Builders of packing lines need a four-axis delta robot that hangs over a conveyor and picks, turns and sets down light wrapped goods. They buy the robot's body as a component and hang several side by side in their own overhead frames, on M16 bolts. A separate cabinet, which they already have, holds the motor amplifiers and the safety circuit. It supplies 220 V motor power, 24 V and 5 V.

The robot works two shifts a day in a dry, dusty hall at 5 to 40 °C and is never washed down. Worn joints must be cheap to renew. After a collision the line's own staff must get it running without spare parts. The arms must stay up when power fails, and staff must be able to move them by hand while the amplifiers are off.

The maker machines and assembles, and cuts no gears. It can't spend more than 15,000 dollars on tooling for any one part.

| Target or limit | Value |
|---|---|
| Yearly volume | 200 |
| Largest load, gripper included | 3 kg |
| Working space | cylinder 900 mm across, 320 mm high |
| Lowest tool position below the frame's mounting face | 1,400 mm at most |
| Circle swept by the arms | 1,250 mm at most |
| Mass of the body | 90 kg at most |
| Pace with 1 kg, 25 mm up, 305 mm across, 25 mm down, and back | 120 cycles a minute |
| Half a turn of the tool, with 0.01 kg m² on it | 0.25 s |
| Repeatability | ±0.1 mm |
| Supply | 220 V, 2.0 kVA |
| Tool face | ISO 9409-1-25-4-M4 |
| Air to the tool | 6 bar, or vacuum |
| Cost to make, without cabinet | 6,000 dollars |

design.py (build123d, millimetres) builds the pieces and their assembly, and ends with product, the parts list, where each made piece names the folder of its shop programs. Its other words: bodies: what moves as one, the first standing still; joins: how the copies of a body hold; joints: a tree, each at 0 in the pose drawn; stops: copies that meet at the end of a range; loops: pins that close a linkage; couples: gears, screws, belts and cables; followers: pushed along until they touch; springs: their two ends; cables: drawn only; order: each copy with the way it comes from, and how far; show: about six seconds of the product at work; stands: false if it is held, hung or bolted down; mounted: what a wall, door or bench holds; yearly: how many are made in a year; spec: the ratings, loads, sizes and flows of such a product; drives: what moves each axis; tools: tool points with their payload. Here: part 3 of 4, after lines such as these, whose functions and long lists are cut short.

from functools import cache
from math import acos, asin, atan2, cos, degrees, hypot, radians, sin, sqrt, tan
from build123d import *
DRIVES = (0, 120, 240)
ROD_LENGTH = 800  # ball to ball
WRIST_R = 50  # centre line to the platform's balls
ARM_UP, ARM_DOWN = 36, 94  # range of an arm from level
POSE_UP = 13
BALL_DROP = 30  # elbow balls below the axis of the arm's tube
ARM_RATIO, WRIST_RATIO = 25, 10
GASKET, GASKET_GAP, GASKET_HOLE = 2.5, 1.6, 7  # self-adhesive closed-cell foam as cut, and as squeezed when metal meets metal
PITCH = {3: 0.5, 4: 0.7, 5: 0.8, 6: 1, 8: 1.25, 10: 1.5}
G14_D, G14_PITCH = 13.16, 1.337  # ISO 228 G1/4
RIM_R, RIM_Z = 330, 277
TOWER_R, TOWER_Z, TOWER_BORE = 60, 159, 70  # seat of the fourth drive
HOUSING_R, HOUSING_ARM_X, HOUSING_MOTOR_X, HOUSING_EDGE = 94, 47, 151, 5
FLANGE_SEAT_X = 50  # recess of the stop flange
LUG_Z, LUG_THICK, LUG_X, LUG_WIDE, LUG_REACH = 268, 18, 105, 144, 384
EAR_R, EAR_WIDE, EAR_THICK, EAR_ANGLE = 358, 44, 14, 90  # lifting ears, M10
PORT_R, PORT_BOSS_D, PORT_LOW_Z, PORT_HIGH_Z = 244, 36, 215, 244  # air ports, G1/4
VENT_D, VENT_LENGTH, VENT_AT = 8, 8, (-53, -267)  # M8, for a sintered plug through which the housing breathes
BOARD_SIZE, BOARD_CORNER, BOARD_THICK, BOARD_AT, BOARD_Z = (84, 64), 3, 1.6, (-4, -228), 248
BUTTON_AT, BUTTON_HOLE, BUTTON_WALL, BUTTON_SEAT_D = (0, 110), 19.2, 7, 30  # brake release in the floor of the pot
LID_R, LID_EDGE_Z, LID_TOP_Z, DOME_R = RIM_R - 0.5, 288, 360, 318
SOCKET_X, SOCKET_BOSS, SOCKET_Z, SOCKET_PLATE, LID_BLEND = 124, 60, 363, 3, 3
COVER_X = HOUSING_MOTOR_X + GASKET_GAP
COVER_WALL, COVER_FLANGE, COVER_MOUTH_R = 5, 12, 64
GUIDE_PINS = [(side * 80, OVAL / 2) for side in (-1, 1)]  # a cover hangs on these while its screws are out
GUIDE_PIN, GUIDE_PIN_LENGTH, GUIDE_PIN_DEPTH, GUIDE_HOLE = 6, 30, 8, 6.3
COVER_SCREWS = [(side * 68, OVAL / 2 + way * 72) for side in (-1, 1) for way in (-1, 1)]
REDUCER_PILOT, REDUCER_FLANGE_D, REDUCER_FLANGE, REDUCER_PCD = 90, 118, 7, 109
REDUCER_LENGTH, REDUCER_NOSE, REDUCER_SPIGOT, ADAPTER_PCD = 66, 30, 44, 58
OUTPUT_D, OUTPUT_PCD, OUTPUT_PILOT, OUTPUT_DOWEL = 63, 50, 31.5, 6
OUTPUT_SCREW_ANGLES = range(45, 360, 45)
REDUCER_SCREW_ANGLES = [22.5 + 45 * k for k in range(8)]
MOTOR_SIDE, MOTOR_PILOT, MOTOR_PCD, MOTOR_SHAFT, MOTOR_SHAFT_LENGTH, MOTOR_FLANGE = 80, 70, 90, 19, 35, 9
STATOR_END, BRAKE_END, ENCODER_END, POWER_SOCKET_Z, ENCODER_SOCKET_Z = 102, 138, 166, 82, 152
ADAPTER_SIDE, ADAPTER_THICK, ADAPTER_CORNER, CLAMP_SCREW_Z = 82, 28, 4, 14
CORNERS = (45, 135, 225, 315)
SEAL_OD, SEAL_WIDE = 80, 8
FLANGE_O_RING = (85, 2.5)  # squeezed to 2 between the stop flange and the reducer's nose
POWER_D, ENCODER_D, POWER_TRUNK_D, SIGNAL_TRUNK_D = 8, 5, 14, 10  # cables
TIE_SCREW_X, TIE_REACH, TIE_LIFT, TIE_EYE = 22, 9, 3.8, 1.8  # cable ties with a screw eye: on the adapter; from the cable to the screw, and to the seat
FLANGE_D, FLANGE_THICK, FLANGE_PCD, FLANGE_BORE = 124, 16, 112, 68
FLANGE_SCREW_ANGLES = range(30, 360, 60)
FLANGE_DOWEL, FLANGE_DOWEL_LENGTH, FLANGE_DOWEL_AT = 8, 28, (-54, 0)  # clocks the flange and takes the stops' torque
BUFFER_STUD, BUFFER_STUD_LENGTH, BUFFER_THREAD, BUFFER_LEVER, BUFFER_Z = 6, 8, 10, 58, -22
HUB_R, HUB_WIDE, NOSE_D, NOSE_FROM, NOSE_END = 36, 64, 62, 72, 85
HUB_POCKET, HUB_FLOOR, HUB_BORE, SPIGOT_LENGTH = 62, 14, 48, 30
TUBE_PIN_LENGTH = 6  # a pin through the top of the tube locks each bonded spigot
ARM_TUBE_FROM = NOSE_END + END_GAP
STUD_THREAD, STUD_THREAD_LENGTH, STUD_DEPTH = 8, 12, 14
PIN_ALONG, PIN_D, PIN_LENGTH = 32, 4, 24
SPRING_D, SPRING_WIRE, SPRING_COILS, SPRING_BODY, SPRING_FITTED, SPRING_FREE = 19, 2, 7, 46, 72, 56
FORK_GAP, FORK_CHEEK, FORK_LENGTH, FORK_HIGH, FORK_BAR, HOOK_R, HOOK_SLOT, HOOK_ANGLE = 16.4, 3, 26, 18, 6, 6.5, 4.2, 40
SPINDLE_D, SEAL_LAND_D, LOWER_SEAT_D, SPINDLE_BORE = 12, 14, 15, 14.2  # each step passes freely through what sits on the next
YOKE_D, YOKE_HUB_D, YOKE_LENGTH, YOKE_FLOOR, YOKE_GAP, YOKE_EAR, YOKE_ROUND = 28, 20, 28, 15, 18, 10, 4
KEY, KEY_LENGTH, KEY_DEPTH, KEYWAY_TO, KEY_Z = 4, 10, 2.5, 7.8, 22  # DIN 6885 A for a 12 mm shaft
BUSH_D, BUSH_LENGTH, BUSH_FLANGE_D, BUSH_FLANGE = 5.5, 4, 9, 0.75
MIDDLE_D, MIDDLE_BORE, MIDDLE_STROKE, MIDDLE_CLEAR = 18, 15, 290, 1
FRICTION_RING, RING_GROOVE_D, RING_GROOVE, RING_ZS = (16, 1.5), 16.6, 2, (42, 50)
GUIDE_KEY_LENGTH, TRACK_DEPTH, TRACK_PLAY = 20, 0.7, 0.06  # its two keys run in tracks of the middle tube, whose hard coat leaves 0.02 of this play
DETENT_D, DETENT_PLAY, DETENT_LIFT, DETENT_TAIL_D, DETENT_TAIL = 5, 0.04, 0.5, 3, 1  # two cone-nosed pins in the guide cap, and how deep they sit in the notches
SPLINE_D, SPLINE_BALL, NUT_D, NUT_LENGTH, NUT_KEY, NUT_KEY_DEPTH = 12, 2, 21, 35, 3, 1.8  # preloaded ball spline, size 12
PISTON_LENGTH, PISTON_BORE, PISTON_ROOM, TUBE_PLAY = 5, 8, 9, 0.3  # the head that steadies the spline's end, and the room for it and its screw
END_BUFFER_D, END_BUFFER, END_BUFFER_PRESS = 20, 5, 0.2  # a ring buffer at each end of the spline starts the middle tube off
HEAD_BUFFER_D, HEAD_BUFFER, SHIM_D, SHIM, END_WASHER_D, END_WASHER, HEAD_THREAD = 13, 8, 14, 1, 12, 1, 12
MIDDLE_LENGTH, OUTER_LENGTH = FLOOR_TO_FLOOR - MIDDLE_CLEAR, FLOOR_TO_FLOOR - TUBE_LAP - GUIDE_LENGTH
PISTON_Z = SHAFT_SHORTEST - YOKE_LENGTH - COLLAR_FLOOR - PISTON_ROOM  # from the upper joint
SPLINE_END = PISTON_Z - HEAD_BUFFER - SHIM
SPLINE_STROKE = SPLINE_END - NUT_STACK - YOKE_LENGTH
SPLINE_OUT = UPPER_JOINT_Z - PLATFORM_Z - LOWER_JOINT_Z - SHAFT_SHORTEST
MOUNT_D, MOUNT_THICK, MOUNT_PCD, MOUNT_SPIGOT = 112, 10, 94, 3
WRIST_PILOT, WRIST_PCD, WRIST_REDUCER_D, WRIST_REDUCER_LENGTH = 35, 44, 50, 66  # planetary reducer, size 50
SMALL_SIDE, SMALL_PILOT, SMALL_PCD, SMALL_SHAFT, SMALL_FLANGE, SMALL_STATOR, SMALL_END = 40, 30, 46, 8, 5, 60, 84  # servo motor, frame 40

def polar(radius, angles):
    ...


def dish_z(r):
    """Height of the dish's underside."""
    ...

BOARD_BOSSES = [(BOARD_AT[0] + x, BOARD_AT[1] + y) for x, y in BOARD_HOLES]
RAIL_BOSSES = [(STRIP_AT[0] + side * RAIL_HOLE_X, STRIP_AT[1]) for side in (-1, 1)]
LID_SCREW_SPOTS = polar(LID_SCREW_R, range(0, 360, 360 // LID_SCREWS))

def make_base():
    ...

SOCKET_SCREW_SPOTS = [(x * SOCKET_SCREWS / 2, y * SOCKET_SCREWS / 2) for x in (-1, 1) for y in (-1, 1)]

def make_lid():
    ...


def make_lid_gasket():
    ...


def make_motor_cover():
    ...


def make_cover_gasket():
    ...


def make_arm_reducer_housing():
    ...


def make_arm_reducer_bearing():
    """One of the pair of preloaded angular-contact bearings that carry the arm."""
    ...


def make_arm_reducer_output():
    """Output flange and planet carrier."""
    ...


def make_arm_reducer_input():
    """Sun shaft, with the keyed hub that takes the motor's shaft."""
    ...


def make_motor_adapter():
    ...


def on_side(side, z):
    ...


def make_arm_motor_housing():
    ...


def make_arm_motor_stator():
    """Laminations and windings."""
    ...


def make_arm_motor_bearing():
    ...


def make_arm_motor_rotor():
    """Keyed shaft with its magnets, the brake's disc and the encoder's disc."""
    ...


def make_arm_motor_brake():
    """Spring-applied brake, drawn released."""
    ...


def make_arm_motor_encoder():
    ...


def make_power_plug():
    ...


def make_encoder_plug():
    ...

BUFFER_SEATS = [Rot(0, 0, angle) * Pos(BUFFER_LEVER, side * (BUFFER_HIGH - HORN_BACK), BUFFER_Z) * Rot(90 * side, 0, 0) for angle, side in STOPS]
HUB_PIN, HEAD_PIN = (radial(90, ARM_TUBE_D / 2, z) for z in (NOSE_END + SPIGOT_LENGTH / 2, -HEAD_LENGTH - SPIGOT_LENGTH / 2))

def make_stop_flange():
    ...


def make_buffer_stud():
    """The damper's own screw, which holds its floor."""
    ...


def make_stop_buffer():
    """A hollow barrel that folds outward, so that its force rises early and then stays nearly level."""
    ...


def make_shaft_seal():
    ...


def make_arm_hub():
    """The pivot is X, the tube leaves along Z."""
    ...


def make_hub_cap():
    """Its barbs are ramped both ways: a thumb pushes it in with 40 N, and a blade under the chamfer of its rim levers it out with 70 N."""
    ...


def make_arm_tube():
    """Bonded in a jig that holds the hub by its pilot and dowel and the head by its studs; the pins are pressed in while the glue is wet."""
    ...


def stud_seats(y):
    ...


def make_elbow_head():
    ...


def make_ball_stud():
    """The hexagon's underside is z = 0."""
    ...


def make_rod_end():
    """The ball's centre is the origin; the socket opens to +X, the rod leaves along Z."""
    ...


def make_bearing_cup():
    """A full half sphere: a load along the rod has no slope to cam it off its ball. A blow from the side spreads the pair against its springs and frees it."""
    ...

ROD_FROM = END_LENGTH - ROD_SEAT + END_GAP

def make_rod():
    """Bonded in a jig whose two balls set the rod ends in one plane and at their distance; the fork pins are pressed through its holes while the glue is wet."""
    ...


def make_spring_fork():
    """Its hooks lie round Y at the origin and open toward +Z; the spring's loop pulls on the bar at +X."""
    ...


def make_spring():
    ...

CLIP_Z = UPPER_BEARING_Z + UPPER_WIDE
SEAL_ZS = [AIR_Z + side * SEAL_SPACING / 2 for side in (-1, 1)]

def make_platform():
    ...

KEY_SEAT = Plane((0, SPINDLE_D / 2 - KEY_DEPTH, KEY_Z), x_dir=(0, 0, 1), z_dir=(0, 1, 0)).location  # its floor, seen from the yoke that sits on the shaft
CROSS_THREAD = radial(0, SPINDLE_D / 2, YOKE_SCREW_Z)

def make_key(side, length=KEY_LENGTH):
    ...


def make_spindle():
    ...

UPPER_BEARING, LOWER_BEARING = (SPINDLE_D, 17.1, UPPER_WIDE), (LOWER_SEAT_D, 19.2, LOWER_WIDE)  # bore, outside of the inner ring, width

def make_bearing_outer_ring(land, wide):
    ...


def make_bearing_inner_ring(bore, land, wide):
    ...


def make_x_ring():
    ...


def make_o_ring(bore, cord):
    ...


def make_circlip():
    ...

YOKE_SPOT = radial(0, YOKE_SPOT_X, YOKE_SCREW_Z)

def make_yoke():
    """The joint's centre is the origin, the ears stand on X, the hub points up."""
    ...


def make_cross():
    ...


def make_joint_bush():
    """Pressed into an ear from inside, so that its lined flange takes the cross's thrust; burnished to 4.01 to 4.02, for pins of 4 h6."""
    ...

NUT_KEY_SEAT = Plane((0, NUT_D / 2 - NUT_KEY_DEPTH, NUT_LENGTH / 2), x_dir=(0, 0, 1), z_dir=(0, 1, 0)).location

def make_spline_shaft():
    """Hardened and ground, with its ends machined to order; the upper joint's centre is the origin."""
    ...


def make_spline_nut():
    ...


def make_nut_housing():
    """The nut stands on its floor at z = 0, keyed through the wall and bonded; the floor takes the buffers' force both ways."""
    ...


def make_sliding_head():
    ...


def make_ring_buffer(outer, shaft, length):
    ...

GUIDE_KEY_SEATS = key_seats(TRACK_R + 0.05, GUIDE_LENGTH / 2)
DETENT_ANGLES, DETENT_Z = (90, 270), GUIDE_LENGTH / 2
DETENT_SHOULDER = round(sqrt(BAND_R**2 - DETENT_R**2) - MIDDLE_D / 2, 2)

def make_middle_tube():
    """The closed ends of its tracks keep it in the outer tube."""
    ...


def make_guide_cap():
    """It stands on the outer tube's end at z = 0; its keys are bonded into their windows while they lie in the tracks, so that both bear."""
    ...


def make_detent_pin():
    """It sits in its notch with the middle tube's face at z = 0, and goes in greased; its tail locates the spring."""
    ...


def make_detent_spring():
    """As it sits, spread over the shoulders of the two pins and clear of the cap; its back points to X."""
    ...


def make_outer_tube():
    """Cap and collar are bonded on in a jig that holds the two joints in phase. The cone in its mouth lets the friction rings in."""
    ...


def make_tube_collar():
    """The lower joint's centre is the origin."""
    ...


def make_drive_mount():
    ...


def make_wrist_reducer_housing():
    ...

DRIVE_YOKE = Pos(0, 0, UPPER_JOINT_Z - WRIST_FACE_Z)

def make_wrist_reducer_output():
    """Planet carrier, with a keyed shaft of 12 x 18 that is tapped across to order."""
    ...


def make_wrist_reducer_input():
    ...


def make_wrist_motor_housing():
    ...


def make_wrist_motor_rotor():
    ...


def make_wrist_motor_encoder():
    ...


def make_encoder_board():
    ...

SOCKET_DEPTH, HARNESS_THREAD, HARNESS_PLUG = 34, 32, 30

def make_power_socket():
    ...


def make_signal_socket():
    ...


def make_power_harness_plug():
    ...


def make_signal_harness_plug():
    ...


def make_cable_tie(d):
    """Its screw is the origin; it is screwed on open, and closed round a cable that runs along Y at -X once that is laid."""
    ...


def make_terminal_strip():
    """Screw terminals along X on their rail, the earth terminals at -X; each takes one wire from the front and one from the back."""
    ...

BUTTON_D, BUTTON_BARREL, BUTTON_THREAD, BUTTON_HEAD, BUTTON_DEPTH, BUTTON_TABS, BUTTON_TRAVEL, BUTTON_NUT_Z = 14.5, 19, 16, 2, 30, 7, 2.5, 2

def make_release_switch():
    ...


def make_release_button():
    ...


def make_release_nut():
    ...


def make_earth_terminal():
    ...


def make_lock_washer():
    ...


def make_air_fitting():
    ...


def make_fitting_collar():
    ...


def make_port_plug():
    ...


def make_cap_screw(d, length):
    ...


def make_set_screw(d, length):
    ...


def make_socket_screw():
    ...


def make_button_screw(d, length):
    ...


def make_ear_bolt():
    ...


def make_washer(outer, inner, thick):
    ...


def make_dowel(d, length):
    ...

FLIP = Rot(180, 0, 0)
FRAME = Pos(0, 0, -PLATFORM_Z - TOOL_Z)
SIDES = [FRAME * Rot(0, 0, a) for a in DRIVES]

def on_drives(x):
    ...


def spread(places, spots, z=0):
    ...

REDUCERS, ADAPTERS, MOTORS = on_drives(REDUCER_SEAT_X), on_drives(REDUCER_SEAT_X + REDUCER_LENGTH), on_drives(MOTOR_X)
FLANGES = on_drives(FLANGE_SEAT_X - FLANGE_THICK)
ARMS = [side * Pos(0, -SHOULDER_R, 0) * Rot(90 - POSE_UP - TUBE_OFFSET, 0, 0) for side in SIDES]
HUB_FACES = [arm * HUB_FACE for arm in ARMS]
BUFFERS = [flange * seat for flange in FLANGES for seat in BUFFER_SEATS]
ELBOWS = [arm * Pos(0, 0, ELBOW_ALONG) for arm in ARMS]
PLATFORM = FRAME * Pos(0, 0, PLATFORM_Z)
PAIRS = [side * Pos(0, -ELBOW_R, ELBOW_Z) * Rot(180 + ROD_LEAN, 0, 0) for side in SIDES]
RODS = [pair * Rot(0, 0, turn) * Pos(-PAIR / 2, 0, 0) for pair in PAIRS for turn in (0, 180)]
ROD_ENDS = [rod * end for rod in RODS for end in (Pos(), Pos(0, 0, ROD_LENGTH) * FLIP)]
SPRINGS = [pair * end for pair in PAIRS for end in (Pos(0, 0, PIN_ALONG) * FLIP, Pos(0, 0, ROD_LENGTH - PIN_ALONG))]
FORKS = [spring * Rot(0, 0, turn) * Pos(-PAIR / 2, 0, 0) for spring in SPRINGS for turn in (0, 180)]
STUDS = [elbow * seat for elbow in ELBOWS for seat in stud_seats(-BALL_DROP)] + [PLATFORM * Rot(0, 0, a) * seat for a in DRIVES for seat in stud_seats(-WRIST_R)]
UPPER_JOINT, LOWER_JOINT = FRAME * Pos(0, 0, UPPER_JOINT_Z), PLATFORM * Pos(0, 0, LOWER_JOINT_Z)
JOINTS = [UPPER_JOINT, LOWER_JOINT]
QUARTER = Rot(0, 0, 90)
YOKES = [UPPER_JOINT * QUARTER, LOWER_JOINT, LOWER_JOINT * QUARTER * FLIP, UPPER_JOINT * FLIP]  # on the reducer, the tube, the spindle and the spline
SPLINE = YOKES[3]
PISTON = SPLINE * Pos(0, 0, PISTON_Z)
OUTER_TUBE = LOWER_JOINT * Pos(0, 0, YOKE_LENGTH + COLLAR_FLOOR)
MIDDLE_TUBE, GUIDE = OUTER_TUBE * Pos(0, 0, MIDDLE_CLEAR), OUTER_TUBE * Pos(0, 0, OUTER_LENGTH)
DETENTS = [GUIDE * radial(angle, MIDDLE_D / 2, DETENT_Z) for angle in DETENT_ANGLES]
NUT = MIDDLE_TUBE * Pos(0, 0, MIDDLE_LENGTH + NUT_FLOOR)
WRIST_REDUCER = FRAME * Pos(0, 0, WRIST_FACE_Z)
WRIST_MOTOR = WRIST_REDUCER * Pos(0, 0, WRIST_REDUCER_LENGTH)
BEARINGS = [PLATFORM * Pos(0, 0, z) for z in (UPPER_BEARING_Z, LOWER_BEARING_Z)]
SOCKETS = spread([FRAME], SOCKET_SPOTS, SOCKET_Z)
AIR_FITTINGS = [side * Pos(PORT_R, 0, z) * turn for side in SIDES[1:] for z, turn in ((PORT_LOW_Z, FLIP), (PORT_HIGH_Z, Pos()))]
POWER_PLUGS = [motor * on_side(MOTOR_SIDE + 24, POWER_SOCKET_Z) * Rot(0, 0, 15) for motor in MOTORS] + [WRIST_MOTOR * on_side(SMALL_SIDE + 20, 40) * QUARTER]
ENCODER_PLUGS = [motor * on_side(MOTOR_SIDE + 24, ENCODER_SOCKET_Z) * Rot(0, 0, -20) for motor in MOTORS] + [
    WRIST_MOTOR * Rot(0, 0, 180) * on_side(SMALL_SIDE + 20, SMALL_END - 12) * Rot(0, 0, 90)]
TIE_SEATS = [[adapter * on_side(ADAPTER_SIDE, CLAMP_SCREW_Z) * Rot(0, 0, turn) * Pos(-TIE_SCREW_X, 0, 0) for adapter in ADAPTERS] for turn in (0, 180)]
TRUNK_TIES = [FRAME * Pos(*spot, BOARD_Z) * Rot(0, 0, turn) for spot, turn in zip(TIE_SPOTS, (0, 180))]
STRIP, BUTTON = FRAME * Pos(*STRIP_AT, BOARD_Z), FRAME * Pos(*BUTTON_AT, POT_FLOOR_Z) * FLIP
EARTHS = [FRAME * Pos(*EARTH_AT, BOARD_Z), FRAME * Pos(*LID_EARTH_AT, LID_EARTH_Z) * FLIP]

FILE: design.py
ACROSS = Rot(0, 90, 0)  # lays Z along X

if __name__ == "__main__":
    cover, cover_gasket, adapter, stop_flange, seal = make_motor_cover(), make_cover_gasket(), make_motor_adapter(), make_stop_flange(), make_shaft_seal()
    reducer_housing, reducer_bearing, reducer_output, reducer_input = make_arm_reducer_housing(), make_arm_reducer_bearing(), make_arm_reducer_output(), make_arm_reducer_input()
    motor_housing, stator, motor_bearing, rotor = make_arm_motor_housing(), make_arm_motor_stator(), make_arm_motor_bearing(), make_arm_motor_rotor()
    brake, encoder, power_plug, encoder_plug = make_arm_motor_brake(), make_arm_motor_encoder(), make_power_plug(), make_encoder_plug()
    hub, hub_cap, arm_tube, elbow_head, stud = make_arm_hub(), make_hub_cap(), make_arm_tube(), make_elbow_head(), make_ball_stud()
    rod, rod_end, cup, fork, spring = make_rod(), make_rod_end(), make_bearing_cup(), make_spring_fork(), make_spring()
    yoke, cross, bush, x_ring = make_yoke(), make_cross(), make_joint_bush(), make_x_ring()
    guide_key, friction_ring, detent_pin = make_key(NUT_KEY, GUIDE_KEY_LENGTH), make_o_ring(RING_GROOVE_D, FRICTION_RING[1]), make_detent_pin()
    fitting, collar, socket_screw, ear_bolt = make_air_fitting(), make_fitting_collar(), make_socket_screw(), make_ear_bolt()
    m3x8, m4x12, m4x20, m5x10, m5x16, m5x25, m6x20, m6x25 = (make_cap_screw(*s) for s in ((3, 8), (4, 12), (4, 20), (5, 10), (5, 16), (5, 25), (6, 20), (6, 25)))
    tie_screw, set4, set5, buffer, buffer_stud = make_button_screw(4, 8), make_set_screw(4, 6), make_set_screw(5, 8), make_stop_buffer(), make_buffer_stud()
    flange_o_ring, key, terminal, lock_washer = make_o_ring(*FLANGE_O_RING), make_key(KEY), make_earth_terminal(), make_lock_washer()
    power_tie, encoder_tie = make_cable_tie(POWER_D), make_cable_tie(ENCODER_D)
    flange_dowel, hub_dowel, spring_pin = make_dowel(FLANGE_DOWEL, FLANGE_DOWEL_LENGTH), make_dowel(OUTPUT_DOWEL, 16), make_dowel(PIN_D, PIN_LENGTH)
    long_pin, short_pin, tube_pin, guide_pin = make_dowel(PIN_D, 26), make_dowel(PIN_D, 10), make_dowel(PIN_D, TUBE_PIN_LENGTH), make_dowel(GUIDE_PIN, GUIDE_PIN_LENGTH)
    assembly = Compound(children=[
        FRAME * make_base(),  # Base-1
        FRAME * Pos(0, 0, RIM_Z - (GASKET - GASKET_GAP) / 2) * make_lid_gasket(),  # Lid gasket-1
        FRAME * make_lid(),  # Lid-1
        *[p * m6x20 for p in spread([FRAME], LID_SCREW_SPOTS, LID_EDGE_Z)],  # Lid screw
        SOCKETS[0] * make_power_socket(),  # Power socket-1
        SOCKETS[1] * make_signal_socket(),  # Signal socket-1

        SOCKETS[0] * Pos(0, 0, -SOCKET_DEPTH) * make_power_harness_plug(),  # Power harness plug-1
        SOCKETS[1] * Pos(0, 0, -SOCKET_DEPTH) * make_signal_harness_plug(),  # Signal harness plug-1
        *[p * socket_screw for p in spread(SOCKETS, SOCKET_SCREW_SPOTS, SOCKET_PLATE)],  # Socket screw
        *[p * ear_bolt for p in spread(SIDES, polar(EAR_R, [EAR_ANGLE]), LUG_Z)],  # Ear bolt
        *[p * cover_gasket for p in on_drives(HOUSING_MOTOR_X - (GASKET - GASKET_GAP) / 2)],  # Cover gasket
        *[p * guide_pin for p in spread(on_drives(HOUSING_MOTOR_X), GUIDE_PINS, -GUIDE_PIN_DEPTH)],  # Cover guide pin
        *[p * cover for p in on_drives(COVER_X)],  # Motor cover
        *[p * m6x25 for p in spread(on_drives(COVER_X), COVER_SCREWS, COVER_FLANGE)],  # Cover screw
        *[p * reducer_housing for p in REDUCERS],  # Arm reducer housing
        *[p * Pos(0, 0, z) * reducer_bearing for p in REDUCERS for z in (-7, 10)],  # Arm reducer bearing
        *[p * Pos(0, 0, REDUCER_NOSE) * reducer_output for p in HUB_FACES],  # Arm reducer output
        *[p * reducer_input for p in REDUCERS],  # Arm reducer input
        *[p * m5x16 for p in spread(REDUCERS, polar(REDUCER_PCD / 2, REDUCER_SCREW_ANGLES), REDUCER_FLANGE)],  # Reducer screw
        *[p * adapter for p in ADAPTERS],  # Motor adapter
        *[p * m5x25 for p in spread(ADAPTERS, polar(ADAPTER_PCD / 2, CORNERS), 16)],  # Adapter screw
        *[p * on_side(MOTOR_SHAFT + 16, CLAMP_SCREW_Z) * set5 for p in ADAPTERS],  # Hub set screw
        *[p * motor_housing for p in MOTORS],  # Arm motor housing
        *[p * stator for p in MOTORS],  # Arm motor stator
        *[p * Pos(0, 0, z) * motor_bearing for p in MOTORS for z in (2, 88)],  # Arm motor bearing
        *[p * rotor for p in MOTORS],  # Arm motor rotor
        *[p * brake for p in MOTORS],  # Arm motor brake
        *[p * encoder for p in MOTORS],  # Arm motor encoder
        *[p * m6x20 for p in spread(MOTORS, polar(MOTOR_PCD / 2, CORNERS), MOTOR_FLANGE)],  # Motor screw
        *[p * power_plug for p in POWER_PLUGS],  # Power plug
        *[p * encoder_plug for p in ENCODER_PLUGS],  # Encoder plug
        *[p * power_tie for p in TIE_SEATS[0]],  # Power tie
        *[p * encoder_tie for p in TIE_SEATS[1]],  # Encoder tie
        TRUNK_TIES[0] * make_cable_tie(POWER_TRUNK_D),  # Power trunk tie-1
        TRUNK_TIES[1] * make_cable_tie(SIGNAL_TRUNK_D),  # Signal trunk tie-1
        *[p * Pos(0, 0, TIE_EYE) * tie_screw for pair in (*zip(*TIE_SEATS), TRUNK_TIES) for p in pair],  # Tie screw
        *[p * flange_o_ring for p in on_drives(FLANGE_SEAT_X + 1)],  # Flange O-ring
        *[p * stop_flange for p in FLANGES],  # Stop flange
        *[p * Pos(0, 0, FLANGE_THICK - SEAL_WIDE - 2) * seal for p in FLANGES],  # Shaft seal
        *[p * flange_dowel for p in spread(FLANGES, [FLANGE_DOWEL_AT])],  # Flange dowel
        *[p * buffer_stud for p in BUFFERS],  # Buffer stud
        *[p * buffer for p in BUFFERS],  # Stop buffer
        *[p * FLIP * m4x20 for p in spread(FLANGES, polar(FLANGE_PCD / 2, FLANGE_SCREW_ANGLES), 5)],  # Flange screw
        *[p * hub for p in ARMS],  # Arm hub
        *[p * Pos(OUTPUT_PCD / 2, 0, -10) * hub_dowel for p in HUB_FACES],  # Hub dowel
        *[p * FLIP * m6x25 for p in spread(HUB_FACES, polar(OUTPUT_PCD / 2, OUTPUT_SCREW_ANGLES), -HUB_FLOOR)],  # Arm screw
        *[p * Pos(0, 0, -HUB_WIDE) * FLIP * hub_cap for p in HUB_FACES],  # Hub cap
        *[p * Pos(0, 0, ARM_TUBE_FROM) * arm_tube for p in ARMS],  # Arm tube
        *[p * elbow_head for p in ELBOWS],  # Elbow head
        *[p * FLIP * tube_pin for arm, elbow in zip(ARMS, ELBOWS) for p in (arm * HUB_PIN, elbow * HEAD_PIN)],  # Tube pin
        *[p * stud for p in STUDS],  # Ball stud
        *[p * Pos(0, 0, ROD_FROM) * rod for p in RODS],  # Rod
        *[p * rod_end for p in ROD_ENDS],  # Rod end
        *[p * ACROSS * cup for p in ROD_ENDS],  # Bearing cup
        *[p * Pos(0, PIN_LENGTH / 2, PIN_ALONG) * Rot(90, 0, 0) * spring_pin for p in ROD_ENDS],  # Fork pin
        *[p * fork for p in FORKS],  # Spring fork
        *[p * Pos(-SPRING_FITTED / 2, 0, 0) * ACROSS * spring for p in SPRINGS],  # Spring
        PLATFORM * make_platform(),  # Platform-1
        BEARINGS[0] * make_bearing_outer_ring(*UPPER_BEARING[1:]),  # Upper bearing outer ring-1
        BEARINGS[0] * make_bearing_inner_ring(*UPPER_BEARING),  # Upper bearing inner ring-1
        BEARINGS[1] * make_bearing_outer_ring(*LOWER_BEARING[1:]),  # Lower bearing outer ring-1
        BEARINGS[1] * make_bearing_inner_ring(*LOWER_BEARING),  # Lower bearing inner ring-1
        PLATFORM * QUARTER * make_spindle(),  # Spindle-1
        *[PLATFORM * Pos(0, 0, z) * x_ring for z in SEAL_ZS],  # Rotary seal
        PLATFORM * Pos(0, 0, CLIP_Z) * make_circlip(),  # Circlip-1
        *[p * yoke for p in YOKES],  # Yoke
        *[p * KEY_SEAT * key for p in YOKES[1:]],  # Key
        *[p * YOKE_SPOT * m4x12 for p in YOKES],  # Yoke screw
        *[p * cross for p in JOINTS],  # Cross
        *[p * Rot(0, 0, a) * Pos(YOKE_GAP / 2, 0, 0) * ACROSS * bush for p in JOINTS for a in (0, 180, 90, 270)],  # Joint bush
        *[p * Pos(-13, 0, 0) * ACROSS * long_pin for p in JOINTS],  # Long joint pin
        *[p * Rot(0, 0, a) * Pos(3, 0, 0) * ACROSS * short_pin for p in JOINTS for a in (90, 270)],  # Short joint pin
        SPLINE * make_spline_shaft(),  # Spline shaft-1
        NUT * make_spline_nut(),  # Spline nut-1
        NUT * make_nut_housing(),  # Nut housing-1
        NUT * NUT_KEY_SEAT * make_key(NUT_KEY),  # Nut key-1
        SPLINE * Pos(0, 0, YOKE_LENGTH) * make_ring_buffer(END_BUFFER_D, SPLINE_D, END_BUFFER),  # End buffer-1
        SPLINE * Pos(0, 0, SPLINE_END) * make_washer(SHIM_D, PISTON_BORE, SHIM),  # Buffer shim-1
        PISTON * Pos(0, 0, -HEAD_BUFFER) * make_ring_buffer(HEAD_BUFFER_D, PISTON_BORE, HEAD_BUFFER),  # Head buffer-1
        PISTON * make_sliding_head(),  # Sliding head-1
        PISTON * Pos(0, 0, PISTON_LENGTH) * make_washer(END_WASHER_D, 4.3, END_WASHER),  # Head washer-1
        PISTON * Pos(0, 0, PISTON_LENGTH + END_WASHER) * make_button_screw(4, 10),  # Head screw-1
        MIDDLE_TUBE * make_middle_tube(),  # Middle tube-1
        *[MIDDLE_TUBE * Pos(0, 0, z) * friction_ring for z in RING_ZS],  # Friction ring
        GUIDE * make_guide_cap(),  # Guide cap-1
        *[GUIDE * seat.location * guide_key for seat in GUIDE_KEY_SEATS],  # Guide key
        *[p * detent_pin for p in DETENTS],  # Detent pin
        GUIDE * Pos(0, 0, DETENT_Z) * make_detent_spring(),  # Detent spring-1
        OUTER_TUBE * make_outer_tube(),  # Outer tube-1
        LOWER_JOINT * make_tube_collar(),  # Tube collar-1
        FRAME * Pos(0, 0, TOWER_Z) * make_drive_mount(),  # Drive mount-1
        *[p * m6x20 for p in spread([WRIST_REDUCER], polar(MOUNT_PCD / 2, CORNERS))],  # Mount screw
        WRIST_REDUCER * make_wrist_reducer_housing(),  # Wrist reducer housing-1
        WRIST_REDUCER * QUARTER * make_wrist_reducer_output(),  # Wrist reducer output-1
        WRIST_REDUCER * make_wrist_reducer_input(),  # Wrist reducer input-1
        *[p * FLIP * m4x20 for p in spread([FRAME], polar(WRIST_PCD / 2, CORNERS), TOWER_Z - MOUNT_SPIGOT)],  # Wrist reducer screw
        WRIST_MOTOR * make_wrist_motor_housing(),  # Wrist motor housing-1
        WRIST_MOTOR * make_wrist_motor_rotor(),  # Wrist motor rotor-1
        WRIST_MOTOR * make_wrist_motor_encoder(),  # Wrist motor encoder-1
        WRIST_MOTOR * on_side(SMALL_SHAFT + 11, -12) * set4,  # Wrist set screw-1
        *[p * m4x12 for p in spread([WRIST_MOTOR], polar(SMALL_PCD / 2, CORNERS), SMALL_FLANGE)],  # Wrist motor screw
        FRAME * Pos(*BOARD_AT, BOARD_Z) * make_encoder_board(),  # Encoder board-1
        *[p * m3x8 for p in spread([FRAME], BOARD_BOSSES, BOARD_Z + BOARD_THICK)],  # Board screw
        *[p * terminal for p in EARTHS],  # Earth terminal
        *[p * Pos(0, 0, 0.8) * lock_washer for p in EARTHS],  # Lock washer
        *[p * Pos(0, 0, 0.8 + 0.6) * m5x10 for p in EARTHS],  # Earth screw
        STRIP * make_terminal_strip(),  # Terminal strip-1
        *[p * tie_screw for p in spread([FRAME], RAIL_BOSSES, BOARD_Z + 1)],  # Rail screw
        BUTTON * make_release_switch(),  # Release switch-1
        BUTTON * make_release_button(),  # Release button-1
        BUTTON * Pos(0, 0, BUTTON_NUT_Z - BUTTON_WALL) * make_release_nut(),  # Release nut-1
        FRAME * Pos(*VENT_AT, dish_z(hypot(*VENT_AT)) + 1.5) * FLIP * make_set_screw(VENT_D, VENT_LENGTH),  # Vent plug-1
        *[p * fitting for p in AIR_FITTINGS],  # Air fitting
        *[p * collar for p in AIR_FITTINGS],  # Fitting collar
        FRAME * Pos(PORT_R, 0, PORT_LOW_Z) * FLIP * make_port_plug(),  # Port plug-1
    ])


# ================================================================ product
def point(place, *xyz):
    return [round(v, 4) for v in (place * Pos(*(xyz or (0, 0, 0)))).position]


def way(place, *xyz):
    return [round(v, 6) for v in ((place * Pos(*xyz)).position - place.position).normalized()]


def step(place, *xyz):
    return [round(v, 4) for v in (place * Pos(*xyz)).position - place.position]


def copies(name, k=0, each=1):
    """The copies of a piece that belong to the k-th set of so many."""
    return [f"{name}-{k * each + i + 1}" for i in range(each)]


def made(folder, material, finish, **more):
    return {"folder": folder, "material": material, "finish": finish, **more}


def bought(name, material, finish, grams, **more):
    return {"bought": name, "material": material, "finish": finish, "grams": grams, **more}


def screw(size, finish="blackened steel"):
    return {"bought": size, "finish": finish}


def thread(male, d, start, end, pitch=None):
    return {"male": male, "d": d, "pitch": pitch or PITCH[d], "from": list(start), "to": list(end)}


def threads(d, spots, start, end):
    return [thread(False, d, (x, y, start), (x, y, end)) for x, y in spots]


def socket_thread(place, height):
    return [thread(False, 16, point(place, 0, 0, height), point(place, 0, 0, height - 8), 0.75)]


def stud_threads(seats):
    return [thread(False, STUD_THREAD, point(seat), point(seat, 0, 0, -STUD_DEPTH)) for seat in seats]


YELLOW, BRIGHT, BLACK, ALLOY, CASTING = "#f9a410 paint", "aluminium", "black anodised", "aluminium 6061-T6", "aluminium A356"
ARM_MOTOR = "AC servo motor 750 W 220 V 4.8 A, frame 80, 2.39 N m, 7.16 peak, 5000 rpm, with 24 V 3.2 N m brake and 23-bit multi-turn absolute encoder"
ARM_REDUCER = "planetary reducer size 90 with flange output, two stages, 25 to 1, 110 N m, 176 peak, 220 in an emergency stop, 1 arcmin at most"
WRIST_SERVO = "AC servo motor 100 W 220 V 1.1 A, frame 40, 0.32 N m, 0.95 peak, 5000 rpm, with 23-bit multi-turn absolute encoder"
WRIST_GEAR = "planetary reducer size 50, 10 to 1, 5 N m, 8 peak, keyed 12 mm shaft"
BALL_SPLINE = "ball spline size 12, preloaded, 20 N m, sealed nut 21 x 35, shaft ends machined to order"
BUFFER = "axial profile damper 34 x 30, co-polyester elastomer, stroke 14, 48 J, 67 J in an emergency stop, 6 kN, with screw M6"
STRIP_NAME = "terminal strip assembled on a 15 mm steel rail, 18 through and 6 earth terminals for 2.5 mm2, 500 V 24 A"
PUSH_BUTTON = "panel push button 19 mm, momentary, flush, 5 A"
FITTING = "push-in pneumatic fitting G1/4, 6 mm tube, straight, short, 10 bar"
PLUG_THREAD = [thread(True, 16, (0, 0, 0), (0, 0, -7), 0.75)]
HARNESS_MALE = [thread(True, HARNESS_THREAD, (0, 0, 0), (0, 0, 9), 1.5)]
HARNESS_FEMALE = [thread(False, HARNESS_THREAD, (0, 0, -SOCKET_DEPTH), (0, 0, 10 - SOCKET_DEPTH), 1.5)]


def hard_pin(d, length, grams):
    return bought(f"hardened and ground pin {d} h6 x {length}, bearing steel", "steel", "steel", grams)


def cable_tie(d):
    return bought(f"cable tie 3.6 x 150, screw eye M4, nylon, 180 N, round {d} mm", "pa66", "black plastic", 0.8)


def cross_thread(yoke):
    return thread(False, 4, point(yoke * CROSS_THREAD), point(yoke * CROSS_THREAD, 0, 0, -SPINDLE_D))


PIECES = {
    "Base": made("base", CASTING, YELLOW),
    "Lid": made("lid", CASTING, YELLOW),
    "Motor cover": made("motor_cover", CASTING, YELLOW),
    "Lid gasket": made("lid_gasket", "foam", "grey foam"),
    "Cover gasket": made("cover_gasket", "foam", "black foam"),
    "Motor adapter": made("motor_adapter", ALLOY, BRIGHT),
    "Stop flange": made("stop_flange", "aluminium 7075-T6", BRIGHT, threads=[thread(False, BUFFER_STUD, point(seat), point(seat, 0, 0, -BUFFER_THREAD)) for seat in BUFFER_SEATS]),
    "Arm hub": made("arm_hub", ALLOY, BRIGHT),
    "Hub cap": made("hub_cap", "acetal (POM)", "black plastic"),
    "Elbow head": made("elbow_head", CASTING, BRIGHT, threads=stud_threads(stud_seats(-BALL_DROP))),
    "Ball stud": made("ball_stud", "alloy steel 42CrMo4", "blackened steel", threads=[thread(True, STUD_THREAD, (0, 0, -2.5), (0, 0, -STUD_THREAD_LENGTH))]),
    "Rod end": made("rod_end", ALLOY, BRIGHT),
    "Bearing cup": made("bearing_cup", "acetal (POM)", "white plastic"),
    "Spring fork": made("spring_fork", "PA6-GF30", "black plastic"),
    "Spring": made("spring", "spring steel", "blackened steel"),
    "Platform": made("platform", ALLOY, BRIGHT, threads=stud_threads([Rot(0, 0, a) * seat for a in DRIVES for seat in stud_seats(-WRIST_R)])),
    "Spindle": made("spindle", "steel C45", "blackened steel"),
    "Yoke": made("yoke", "steel C45", "blackened steel"),
    "Cross": made("cross", "steel C45", "blackened steel"),
    "Outer tube": made("outer_tube", "aluminium 6063-T6", BLACK),
    "Middle tube": made("middle_tube", ALLOY, BLACK),
    "Guide cap": made("guide_cap", "phosphor bronze", "black paint"),
    "Detent pin": made("detent_pin", "steel C45", "blackened steel"),
    "Detent spring": made("detent_spring", "spring steel", "blackened steel", flexible=True),
    "Tube collar": made("tube_collar", "steel C45", "blackened steel"),
    "Nut housing": made("nut_housing", ALLOY, BLACK),
    "Sliding head": made("sliding_head", "acetal (POM)", "black plastic"),
    "Drive mount": made("drive_mount", ALLOY, BRIGHT),
    "Encoder board": made("encoder_board", "FR4", "green"),
    "Arm tube": bought("roll-wrapped carbon-fibre tube 60 x 56, cut to length and drilled", "carbon fibre", "#242426 plastic", 128),
    "Rod": bought("carbon-fibre tube 13 x 9, lengthwise fibres, 120 GPa, cut to length and drilled", "carbon fibre", "#242426 plastic", 81),
    "Spline shaft": bought(BALL_SPLINE, "steel", "steel", 420, threads=[cross_thread(Pos()), *threads(4, [(0, 0)], PISTON_Z + PISTON_LENGTH, PISTON_Z + PISTON_LENGTH - HEAD_THREAD)]),
    "Spline nut": bought(BALL_SPLINE, "steel", "steel", 50),
    "End buffer": bought("ring buffer 20 x 11.8 x 5, polyurethane 90 Shore A", "rubber", "black rubber", 1.2),
    "Head buffer": bought("ring buffer 13 x 7.8 x 8, polyurethane 90 Shore A", "rubber", "black rubber", 0.8),
    "Buffer shim": bought("shim ring DIN988 8 x 14 x 1, steel", "steel", "steel", 0.8),
    "Friction ring": {"bought": "ORING 16x1.5"},
    "Stop buffer": bought(BUFFER, "TPE", "black rubber", 19),
    "Buffer stud": bought(BUFFER, "steel", "zinc steel", 6, threads=[thread(True, BUFFER_STUD, (0, 0, 0), (0, 0, -BUFFER_STUD_LENGTH))]),
    "Arm reducer housing": bought(ARM_REDUCER, "steel", "steel", 1650, threads=threads(5, polar(ADAPTER_PCD / 2, CORNERS), REDUCER_LENGTH, REDUCER_LENGTH - 12)),
    "Arm reducer bearing": bought(ARM_REDUCER, "steel", "steel", 130),
    "Arm reducer output": bought(ARM_REDUCER, "steel", "steel", 1600, threads=threads(6, polar(OUTPUT_PCD / 2, OUTPUT_SCREW_ANGLES), -REDUCER_NOSE, 14 - REDUCER_NOSE)),
    "Arm reducer input": bought(ARM_REDUCER, "steel", "steel", 210, threads=[thread(False, 5, *[(0, y, REDUCER_LENGTH + CLAMP_SCREW_Z) for y in (18, MOTOR_SHAFT / 2)])]),
    "Arm motor housing": bought(ARM_MOTOR, "aluminium", "black paint", 680, threads=socket_thread(on_side(MOTOR_SIDE, POWER_SOCKET_Z), 12)),
    "Arm motor stator": bought(ARM_MOTOR, "electrical steel and copper", "copper", 1080),
    "Arm motor bearing": bought(ARM_MOTOR, "steel", "steel", 70),
    "Arm motor rotor": bought(ARM_MOTOR, "steel", "steel", 850),
    "Arm motor brake": bought(ARM_MOTOR, "steel", "black paint", 700),
    "Arm motor encoder": bought(ARM_MOTOR, "PBT", "black plastic", 150, threads=socket_thread(on_side(MOTOR_SIDE, ENCODER_SOCKET_Z), 12)),
    "Wrist reducer housing": bought(WRIST_GEAR, "steel", "steel", 420, threads=threads(4, polar(WRIST_PCD / 2, CORNERS), 0, 9)
                                    + threads(4, polar(SMALL_PCD / 2, CORNERS), WRIST_REDUCER_LENGTH, WRIST_REDUCER_LENGTH - 9)),
    "Wrist reducer output": bought(WRIST_GEAR, "steel", "steel", 220, threads=[cross_thread(DRIVE_YOKE)]),
    "Wrist reducer input": bought(WRIST_GEAR, "steel", "steel", 40, threads=[thread(False, 4, *[(0, y, WRIST_REDUCER_LENGTH - 12) for y in (10, SMALL_SHAFT / 2)])]),
    "Wrist motor housing": bought(WRIST_SERVO, "aluminium", "black paint", 320, threads=socket_thread(on_side(SMALL_SIDE, 40), 10)),
    "Wrist motor rotor": bought(WRIST_SERVO, "steel", "steel", 110),
    "Wrist motor encoder": bought(WRIST_SERVO, "PBT", "black plastic", 50, threads=socket_thread(Rot(0, 0, 180) * on_side(SMALL_SIDE, SMALL_END - 12), 10)),
    "Power plug": bought("keyed angle plug M16, 6 poles, shielded, 250 V 15 A, for motor and brake", "zinc", "nickel", 35, threads=PLUG_THREAD),
    "Encoder plug": bought("keyed angle plug M16, 7 poles, shielded, 30 V 1 A", "zinc", "nickel", 30, threads=PLUG_THREAD),
    "Power socket": bought("sunk feed-through socket with flange seal, 19 poles, 250 V 16 A, keyed, IP65", "PA6", "black plastic", 110, threads=HARNESS_FEMALE),
    "Signal socket": bought("sunk feed-through socket with flange seal, 17 poles, shielded, 60 V 3 A, keyed, IP65", "PA6", "black plastic", 90, threads=HARNESS_FEMALE),
    "Power harness plug": bought("keyed plug M32 with cable clamp, 19 poles, 250 V 16 A", "PA6", "black plastic", 60, threads=HARNESS_MALE),
    "Signal harness plug": bought("keyed plug M32 with cable clamp, 17 poles, shielded, 60 V 3 A", "PA6", "black plastic", 50, threads=HARNESS_MALE),
    "Power tie": cable_tie(POWER_D), "Encoder tie": cable_tie(ENCODER_D), "Power trunk tie": cable_tie(POWER_TRUNK_D), "Signal trunk tie": cable_tie(SIGNAL_TRUNK_D),
    "Terminal strip": bought(STRIP_NAME, "PA6", "grey plastic", 200),
    "Release switch": bought(PUSH_BUTTON, "stainless steel 304", "stainless steel", 21.6, threads=[thread(True, BUTTON_BARREL, (0, 0, 0), (0, 0, -BUTTON_THREAD), 1)]),
    "Release button": bought(PUSH_BUTTON, "stainless steel 304", "stainless steel", 3.6),
    "Release nut": bought(PUSH_BUTTON, "nickel brass", "nickel", 4.2, threads=[thread(False, BUTTON_BARREL, (0, 0, -BUTTON_NUT_Z), (0, 0, -BUTTON_NUT_Z - 3), 1)]),
    "Vent plug": bought("breather plug M8 x 8 of porous sintered bronze, flush, hexagon socket", "sintered bronze", "brass", 2, threads=[thread(True, VENT_D, (0, 0, 0), (0, 0, -VENT_LENGTH))]),
    "Earth terminal": bought("earth lug for an M5 screw and 2.5 mm2 wire", "copper, tinned", "tin", 0.9),
    "Lock washer": bought("toothed lock washer DIN 6797 A5.3", "spring steel", "zinc steel", 0.2),
    "Air fitting": bought(FITTING, "brass", "nickel", 18, threads=[thread(True, G14_D, (0, 0, 0), (0, 0, -7), G14_PITCH)]),
    "Fitting collar": bought(FITTING, "pom", "blue plastic", 0.3),
    "Port plug": bought("screw plug DIN908 G1/4, steel, hexagon socket 6", "mild steel S235", "zinc steel", 16, threads=[thread(True, G14_D, (0, 0, -2), (0, 0, -12), G14_PITCH)]),
    "Shaft seal": bought("rotary shaft seal 63 x 80 x 8, type A, nbr", "rubber", "black rubber", 32),
    "Joint bush": bought("flanged composite bush 4 x 5.5 x 4, flange 9", "mild steel strip with sintered bronze and PTFE lining", "tin-plated steel", 0.57),
    "Circlip": bought("shaft circlip DIN 471 12 x 1, groove 11.5 x 1.1", "spring steel", "blackened spring steel", 0.5),
    "Upper bearing outer ring": {"bought": "BEARING 6001"}, "Upper bearing inner ring": {"bought": "BEARING 6001"},
    "Lower bearing outer ring": {"bought": "BEARING 6902"}, "Lower bearing inner ring": {"bought": "BEARING 6902"},
    "Rotary seal": bought("X-ring 14 x 1.78 for rotary shafts, nbr 80", "rubber", "black rubber", 0.15), "Flange O-ring": {"bought": "ORING 85x2.5"},
    "Key": bought("parallel key DIN6885 A 4 x 4 x 10, steel C45", "steel C45", "steel", 1.1),
    "Nut key": bought("parallel key DIN6885 A 3 x 3 x 10, steel C45", "steel C45", "steel", 0.65),
    "Guide key": bought("parallel key DIN6885 A 3 x 3 x 20, steel C45", "steel C45", "steel", 1.35),
    "Head washer": bought("large or penny washer ISO7093 M4, 12 x 1, zinc steel", "steel", "zinc steel", 0.8), "Head screw": screw("ISO7380 M4x10"),
    "Tie screw": screw("ISO7380 M4x8"), "Rail screw": screw("ISO7380 M4x8", "zinc steel"),
    "Lid screw": screw("ISO4762 M6x20"), "Cover screw": screw("ISO4762 M6x25"), "Socket screw": screw("ISO10642 M4x10"),
    "Ear bolt": screw("ISO4017 M10x20", "zinc steel"), "Reducer screw": screw("ISO4762 M5x16"), "Adapter screw": screw("ISO4762 M5x25"),
    "Hub set screw": screw("ISO4026 M5x8"), "Motor screw": screw("ISO4762 M6x20"), "Flange screw": screw("ISO4762 M4x20"),
    "Arm screw": screw("ISO4762 M6x25"), "Yoke screw": screw("ISO4762 M4x12"),
    "Mount screw": screw("ISO4762 M6x20"), "Wrist reducer screw": screw("ISO4762 M4x20"), "Wrist set screw": screw("ISO4026 M4x6"),
    "Wrist motor screw": screw("ISO4762 M4x12"), "Board screw": screw("ISO4762 M3x8", "zinc steel"), "Earth screw": screw("ISO4762 M5x10", "zinc steel"),
    "Flange dowel": {"bought": "ISO2338 8x28"}, "Hub dowel": {"bought": "ISO2338 6x16"}, "Fork pin": {"bought": "ISO2338 4x24"},
    "Long joint pin": hard_pin(PIN_D, 26, 2.5), "Short joint pin": hard_pin(PIN_D, 10, 1),
    "Tube pin": {"bought": "ISO2338 4x6"}, "Cover guide pin": {"bought": "ISO2338 6x30"},
}

X, Y, Z = [1, 0, 0], [0, 1, 0], [0, 0, 1]
BELOW = [0, 0, -1]
BODIES = {"frame": ["Base-1"]}
JOINS, JOINTS_OF, LOOPS, COUPLES, DRIVEN, PULLS = [], [], [], [], [], []


def hinge(name, on, moves, place, axis, **more):
    return {"name": name, "type": "hinge", "on": on, "moves": moves, "at": point(place), "axis": axis, **more}

for k, side in enumerate(SIDES):
    n, axis, arm_body = k + 1, way(side, 1, 0, 0), f"arm {k + 1}"
    BODIES[arm_body] = [f"Arm hub-{n}", f"Arm reducer output-{n}", f"Hub dowel-{n}", *copies("Arm screw", k, 7), f"Hub cap-{n}", f"Arm tube-{n}", f"Elbow head-{n}",
                        *copies("Tube pin", k, 2), *copies("Ball stud", k, 2)]
    BODIES[f"rotor {n}"] = [f"Arm motor rotor-{n}", f"Arm reducer input-{n}", f"Hub set screw-{n}"]
    # An arm reaches the ends of its range only while the other two follow; the controller keeps the platform in its working cylinder
    JOINTS_OF += [hinge(f"axis {n}", "frame", arm_body, ARMS[k], axis, range=[POSE_UP - ARM_UP, POSE_UP + ARM_DOWN]), hinge(f"motor {n}", "frame", f"rotor {n}", MOTORS[k], axis)]
    COUPLES.append({"follows": f"motor {n}", "drive": f"axis {n}", "ratio": ARM_RATIO, "between": [f"Arm reducer input-{n}", f"Arm reducer output-{n}"], "unit": True})
    DRIVEN.append({"joint": f"axis {n}", "by": [f"Arm motor housing-{n}", f"Arm motor rotor-{n}"], "rated": 56, "peak": 168, "speed": 600, "brake": True})
    JOINS += [[f"Arm tube-{n}", f"Arm hub-{n}", "glue"], [f"Arm tube-{n}", f"Elbow head-{n}", "glue"], [f"Hub cap-{n}", f"Arm hub-{n}", "snap"], [f"Hub dowel-{n}", f"Arm hub-{n}", "press"],
              [f"Shaft seal-{n}", f"Stop flange-{n}", "press"], [f"Flange dowel-{n}", f"Stop flange-{n}", "press"], [f"Cover gasket-{n}", "Base-1", "glue"],
              *[[pin, f"{seat}-{n}", "press"] for pin, seat in zip(copies("Tube pin", k, 2), ("Arm hub", "Elbow head"))],
              *[[pin, "Base-1", "press"] for pin in copies("Cover guide pin", k, 2)]]
    for r in (2 * k, 2 * k + 1):
        rod_body = f"rod {r + 1}"
        BODIES[rod_body] = [f"Rod-{r + 1}", *copies("Rod end", r, 2), *copies("Bearing cup", r, 2), *copies("Fork pin", r, 2)]
        # The cups are open toward their balls, and only the pull of the springs closes these ball joints
        JOINTS_OF.append({"name": f"elbow {r + 1}", "type": "ball", "on": arm_body, "moves": rod_body, "at": point(RODS[r]), "axis": axis, "range": [-40, 40]})
        wrist = point(RODS[r], 0, 0, ROD_LENGTH)
        if r:
            LOOPS.append({"between": [rod_body, "platform"], "type": "ball", "at": wrist, "axis": axis})
        else:
            JOINTS_OF.append({"name": "wrist", "type": "ball", "on": rod_body, "moves": "platform", "at": wrist, "axis": axis, "range": [-40, 40]})
        for e in (2 * r + 1, 2 * r + 2):
            JOINS += [[f"Rod-{r + 1}", f"Rod end-{e}", "glue"], [f"Bearing cup-{e}", f"Rod end-{e}", "press"], [f"Fork pin-{e}", f"Rod end-{e}", "press"]]
    for j in (2 * k, 2 * k + 1):
        link, pins = f"spring link {j + 1}", way(SPRINGS[j], 0, 1, 0)
        BODIES[link] = [f"Spring-{j + 1}", *copies("Spring fork", j, 2)]
        JOINTS_OF.append(hinge(f"fork {j + 1}", f"rod {2 * k + 1}", link, FORKS[2 * j], pins, range=[-38, 38]))
        LOOPS += [{"between": [link, f"rod {2 * k + 2}"], "at": point(FORKS[2 * j + 1], 0, hook * (FORK_GAP + FORK_CHEEK) / 2, 0), "axis": pins} for hook in (-1, 1)]
        JOINS += [[f"Spring-{j + 1}", fork_copy, "linked"] for fork_copy in copies("Spring fork", j, 2)]
        PULLS.append({"copy": f"Spring-{j + 1}", "from": [link, point(SPRINGS[j], -SPRING_FITTED / 2, 0, 0)], "to": [link, point(SPRINGS[j], SPRING_FITTED / 2, 0, 0)]})

BODIES |= {
    "platform": ["Platform-1", *copies("Ball stud", 1, 6), "Upper bearing outer ring-1", "Lower bearing outer ring-1", *copies("Rotary seal", 0, 2)],
    "spindle": ["Spindle-1", "Upper bearing inner ring-1", "Lower bearing inner ring-1", "Circlip-1", "Key-2", "Yoke-3", "Yoke screw-3", *copies("Joint bush", 3, 2)],
    "rotor 4": ["Wrist motor rotor-1", "Wrist reducer input-1", "Wrist set screw-1"],
    "drive yoke": ["Wrist reducer output-1", "Yoke-1", "Yoke screw-1", *copies("Joint bush", 1, 2)],
    "upper cross": ["Cross-1", "Long joint pin-1", *copies("Short joint pin", 0, 2)],
    "spline": ["Spline shaft-1", "Key-3", "Yoke-4", "Yoke screw-4", "End buffer-1", "Buffer shim-1", "Head buffer-1", "Sliding head-1", "Head washer-1", "Head screw-1", *copies("Joint bush", 0, 2)],
    "middle tube": ["Middle tube-1", "Spline nut-1", "Nut housing-1", "Nut key-1", *copies("Friction ring", 0, 2)],
    "outer tube": ["Outer tube-1", "Guide cap-1", *copies("Guide key", 0, 2), "Detent spring-1", "Tube collar-1", "Key-1", "Yoke-2", "Yoke screw-2", *copies("Joint bush", 2, 2)],
    "detent pin 1": ["Detent pin-1"],
    "detent pin 2": ["Detent pin-2"],
    "release button": ["Release button-1"],
    "lower cross": ["Cross-2", "Long joint pin-2", *copies("Short joint pin", 1, 2)],
}
BEND, SPLINE_RANGE = [-45, 45], [round(-SPLINE_OUT, 2), round(SPLINE_STROKE - SPLINE_OUT, 2)]
JOINTS_OF += [
    hinge("axis 4", "frame", "drive yoke", UPPER_JOINT, Z, range=[-360, 360]),
    hinge("motor 4", "frame", "rotor 4", WRIST_MOTOR, Z),
    hinge("upper joint 1", "drive yoke", "upper cross", UPPER_JOINT, Y, range=BEND),
    hinge("upper joint 2", "upper cross", "spline", UPPER_JOINT, X, range=BEND),
    # The shaft runs from 542 to 1254, and from 687 to 1109 with the middle tube locked in its working notches.
    # The working cylinder needs 690 to 1106, and the three arms together, with their dampers squeezed, 545 to 1237
    {"name": "telescope", "type": "slide", "on": "spline", "moves": "middle tube", "at": point(NUT), "axis": BELOW, "range": SPLINE_RANGE},
    {"name": "overtravel", "type": "slide", "on": "middle tube", "moves": "outer tube", "at": point(GUIDE), "axis": BELOW, "range": [0, MIDDLE_STROKE], "holds_by": ["Detent pin-1", "Middle tube-1"]},
    *[{"name": f"detent {k + 1}", "type": "slide", "on": "outer tube", "moves": f"detent pin {k + 1}", "at": point(pin), "axis": way(pin, 0, 0, 1), "range": [0, DETENT_LIFT]} for k, pin in enumerate(DETENTS)],
    hinge("lower joint", "outer tube", "lower cross", LOWER_JOINT, X, range=BEND),
    hinge("flange", "platform", "spindle", PLATFORM, Z),
    {"name": "brake release", "type": "slide", "on": "frame", "moves": "release button", "at": point(BUTTON, 0, 0, BUTTON_HEAD), "axis": Z, "range": [0, BUTTON_TRAVEL]},
]
LOOPS += [{"between": ["lower cross", "spindle"], "at": point(LOWER_JOINT, 0, ear * (YOKE_GAP + BUSH_LENGTH) / 2, 0), "axis": Y} for ear in (-1, 1)]
COUPLES.append({"follows": "motor 4", "drive": "axis 4", "ratio": WRIST_RATIO, "between": ["Wrist reducer input-1", "Wrist reducer output-1"], "unit": True})
DRIVEN.append({"joint": "axis 4", "by": ["Wrist motor housing-1", "Wrist motor rotor-1"], "rated": 3, "peak": 8, "speed": 1700, "brake": False})
PULLS.append({"copy": "Detent spring-1", "from": ["detent pin 1", point(DETENTS[0], 0, 0, DETENT_SHOULDER)], "to": ["detent pin 2", point(DETENTS[1], 0, 0, DETENT_SHOULDER)]})
BUSH_YOKES = ["Yoke-4", "Yoke-1", "Yoke-2", "Yoke-3"]
JOINS += [[bush_copy, yoke_copy, "press"] for k, yoke_copy in enumerate(BUSH_YOKES) for bush_copy in copies("Joint bush", k, 2)]
JOINS += [[pin, f"Cross-{k + 1}", "press"] for k in (0, 1) for pin in (f"Long joint pin-{k + 1}", *copies("Short joint pin", k, 2))]
JOINS += [["Upper bearing outer ring-1", "Platform-1", "press"], ["Lower bearing outer ring-1", "Platform-1", "glue"], ["Circlip-1", "Spindle-1", "snap"]]
JOINS += [[f"{place} bearing inner ring-1", "Spindle-1", "press"] for place in ("Upper", "Lower")] + [[name, "Spline shaft-1", "press"] for name in ("End buffer-1", "Head buffer-1")]
JOINS += [[name, "Nut housing-1", "glue"] for name in ("Middle tube-1", "Spline nut-1", "Nut key-1")] + [["Outer tube-1", "Tube collar-1", "glue"], ["Lid gasket-1", "Lid-1", "glue"]]
JOINS += [[name, "Guide cap-1", "glue"] for name in ("Outer tube-1", *copies("Guide key", 0, 2))]


# ---------------------------------------------------------------- order of assembly
def put(names, direction=None, travel=40, **more):
    return {"put": [names] if isinstance(names, str) else names, **({"from": direction, "travel": travel} if direction else {}), **more}


def aside(name, steps, direction=None, travel=40):
    return [{"group": name, "steps": steps}, put(f"@{name}", direction, travel)]


def back(direction):
    return [-v for v in direction]


def both_sides(names, direction, travel=20):
    return [put(names[0], direction, travel), put(names[1], back(direction), travel)]


def bushed(k, direction, mouth):
    """A yoke and its bushes, which come in between the ears."""
    return [put(BUSH_YOKES[k]), *[put(name, path=[[-side * 6 * v for v in direction], [15 * v for v in mouth]]) for name, side in zip(copies("Joint bush", k, 2), (1, -1))]]


ORDER = [put("Base-1")]
for k, side in enumerate(SIDES):
    n, out = k + 1, way(side, 1, 0, 0)
    ORDER += aside(f"drive {n}", [
        put([f"Arm reducer housing-{n}", *copies("Arm reducer bearing", k, 2), f"Arm reducer output-{n}", f"Arm reducer input-{n}"]),
        put(f"Motor adapter-{n}", out), put(copies("Adapter screw", k, 4), out),
        put([f"Arm motor housing-{n}", f"Arm motor stator-{n}", *copies("Arm motor bearing", k, 2), f"Arm motor rotor-{n}", f"Arm motor brake-{n}", f"Arm motor encoder-{n}"], out, 50),
        put(copies("Motor screw", k, 4), out, 170), put(f"Hub set screw-{n}", Z),
        put([f"Power tie-{n}", f"Encoder tie-{n}"], Z), put(copies("Tie screw", k, 2), Z)], out, 140)
    ORDER += [put(copies("Reducer screw", k, 8), out, 260), put([f"Power plug-{n}", f"Encoder plug-{n}"], Z, 15), put(f"Flange O-ring-{n}", back(out)),
              put(copies("Cover guide pin", k, 2), out)]
    ORDER += aside(f"stop flange {n}", [put(f"Stop flange-{n}"), put(f"Shaft seal-{n}", out, 15), put(f"Flange dowel-{n}", out, 20)], back(out))
    ORDER.append(put(copies("Flange screw", k, 6), path=[step(side, -65, 0, 0), step(side, 0, 0, -150)]))
    ORDER += [put([f"Buffer stud-{b + 1}", f"Stop buffer-{b + 1}"], way(BUFFERS[b], 0, 0, 1), 12) for b in (2 * k, 2 * k + 1)]
ORDER += aside("fourth axis", [
    put(["Wrist reducer housing-1", "Wrist reducer output-1", "Wrist reducer input-1"]),
    put("Drive mount-1", BELOW), put(copies("Wrist reducer screw", 0, 4), BELOW),
    put(["Wrist motor housing-1", "Wrist motor rotor-1", "Wrist motor encoder-1"], Z), put(copies("Wrist motor screw", 0, 4), Z, 90), put("Wrist set screw-1", Y),
    *aside("telescopic shaft", [
        put(["Spline shaft-1", "Spline nut-1"]), put("Nut housing-1", BELOW, MIDDLE_LENGTH), put("Nut key-1", Y, 10),
        *[put(f"{name}-1", BELOW, 20) for name in ("Buffer shim", "Head buffer", "Sliding head", "Head washer", "Head screw")],
        *aside("middle tube", [put("Middle tube-1"), put("Guide cap-1", Z, 60), *both_sides(copies("Guide key", 0, 2), X, 10), *both_sides(copies("Detent pin", 0, 2), Y, 10),
                               put("Detent spring-1", Z, 60), put("Friction ring-2", BELOW, 60), put("Friction ring-1", BELOW, 60)], BELOW, MIDDLE_LENGTH),
        *aside("outer tube", [put("Outer tube-1"), put("Tube collar-1", BELOW), put("Key-1", Y, 10),
                              *aside("tube yoke", bushed(2, X, BELOW), BELOW), put("Yoke screw-2", X)], BELOW, OUTER_LENGTH + 20),
        put("End buffer-1", Z), put("Key-3", back(Y), 10), *aside("spline yoke", bushed(0, X, Z), Z), put("Yoke screw-4", X),
        put("Cross-1", Z), put("Long joint pin-1", X), *aside("drive yoke", bushed(1, Y, BELOW), Z), *both_sides(copies("Short joint pin", 0, 2), Y),
        put("Cross-2", BELOW), put("Long joint pin-2", X), *aside("spindle yoke", bushed(3, Y, Z), BELOW), *both_sides(copies("Short joint pin", 1, 2), Y)], BELOW),
    put("Yoke screw-1", Y)], Z, 900)
ORDER += [put(copies("Mount screw", 0, 4), Z, 200), put("Power plug-4", Y, 15), put("Encoder plug-4", back(Y), 15),
          put("Encoder board-1", Z), put(copies("Board screw", 0, 4), Z), put("Earth terminal-1", Z), put("Lock washer-1", Z), put("Earth screw-1", Z),
          put("Terminal strip-1", Z), put(copies("Rail screw", 0, 2), Z),
          put(["Power trunk tie-1", "Signal trunk tie-1"], Z), put(copies("Tie screw", 3, 2), Z), put(["Release switch-1", "Release button-1"], BELOW), put("Release nut-1", Z),
          *[put([f"Air fitting-{n}", f"Fitting collar-{n}"], BELOW if n % 2 else Z, 20) for n in (1, 2, 3, 4)], put("Port plug-1", BELOW, 20), put("Vent plug-1", BELOW, 20), put(copies("Ear bolt", 0, 3), Z)]
for k, side in enumerate(SIDES):
    n, inward, along = k + 1, way(side, -1, 0, 0), way(ARMS[k], 0, 0, 1)
    ORDER += aside(f"upper arm {n}", [put(f"Arm hub-{n}"), put(f"Hub dowel-{n}", back(inward)), put(f"Arm tube-{n}", along), put(f"Elbow head-{n}", along),
                                      put(copies("Tube pin", k, 2), way(ARMS[k], 0, 1, 0), 10), *both_sides(copies("Ball stud", k, 2), inward)], inward, 20)
    ORDER += [put(copies("Arm screw", k, 7), path=[step(side, -80, 0, 0), step(side, 0, 0, -150)]), put(f"Hub cap-{n}", inward, 20)]
ORDER += aside("platform", [
    put("Platform-1"), put("Rotary seal-2", Z, 35), put("Rotary seal-1", BELOW, 25),
    *aside("spindle", [put("Spindle-1"), put(["Lower bearing outer ring-1", "Lower bearing inner ring-1"], Z, 80)], BELOW, 80),
    put(["Upper bearing outer ring-1", "Upper bearing inner ring-1"], Z), put("Circlip-1", Z), put("Key-2", path=[[3, 0, 0], [0, 0, 20]]),
    *[stud for k, side in enumerate(SIDES) for stud in both_sides(copies("Ball stud", k + 3, 2), way(side, -1, 0, 0), 14)]], BELOW)
ORDER.append(put("Yoke screw-3", Y, 25))
for r, place in enumerate(RODS):
    ends = []
    for e in (2 * r, 2 * r + 1):
        end = ROD_ENDS[e]
        ends += [put(f"Rod end-{e + 1}", way(end, 0, 0, -1)), put(f"Bearing cup-{e + 1}", way(end, 1, 0, 0)), put(f"Fork pin-{e + 1}", way(end, 0, 1, 0))]
    ORDER += aside(f"rod {r + 1}", [put(f"Rod-{r + 1}"), *ends], way(place, -1, 0, 0), 14)
for j in range(6):
    (back_x, back_z), = polar(-7.5, [HOOK_ANGLE])
    ORDER += [put(f"Spring fork-{f + 1}", path=[step(FORKS[f], back_x, 0, back_z), step(FORKS[f], 0, 0, -4.2), step(FORKS[f], 22, 0, 0), step(PAIRS[j // 2], 0, 60, 0)]) for f in (2 * j, 2 * j + 1)]
    ORDER.append(put(f"Spring-{j + 1}", way(PAIRS[j // 2], 0, 1, 0), 60))
for k, side in enumerate(SIDES):
    out = way(side, 1, 0, 0)
    ORDER += [put(f"Cover gasket-{k + 1}", out, 190), put(f"Motor cover-{k + 1}", out, 190)]
    ORDER += [put(name, path=[step(side, 26, 0, 0), step(side, 0, x, 0)]) for name, (x, y) in zip(copies("Cover screw", k, 4), COVER_SCREWS)]
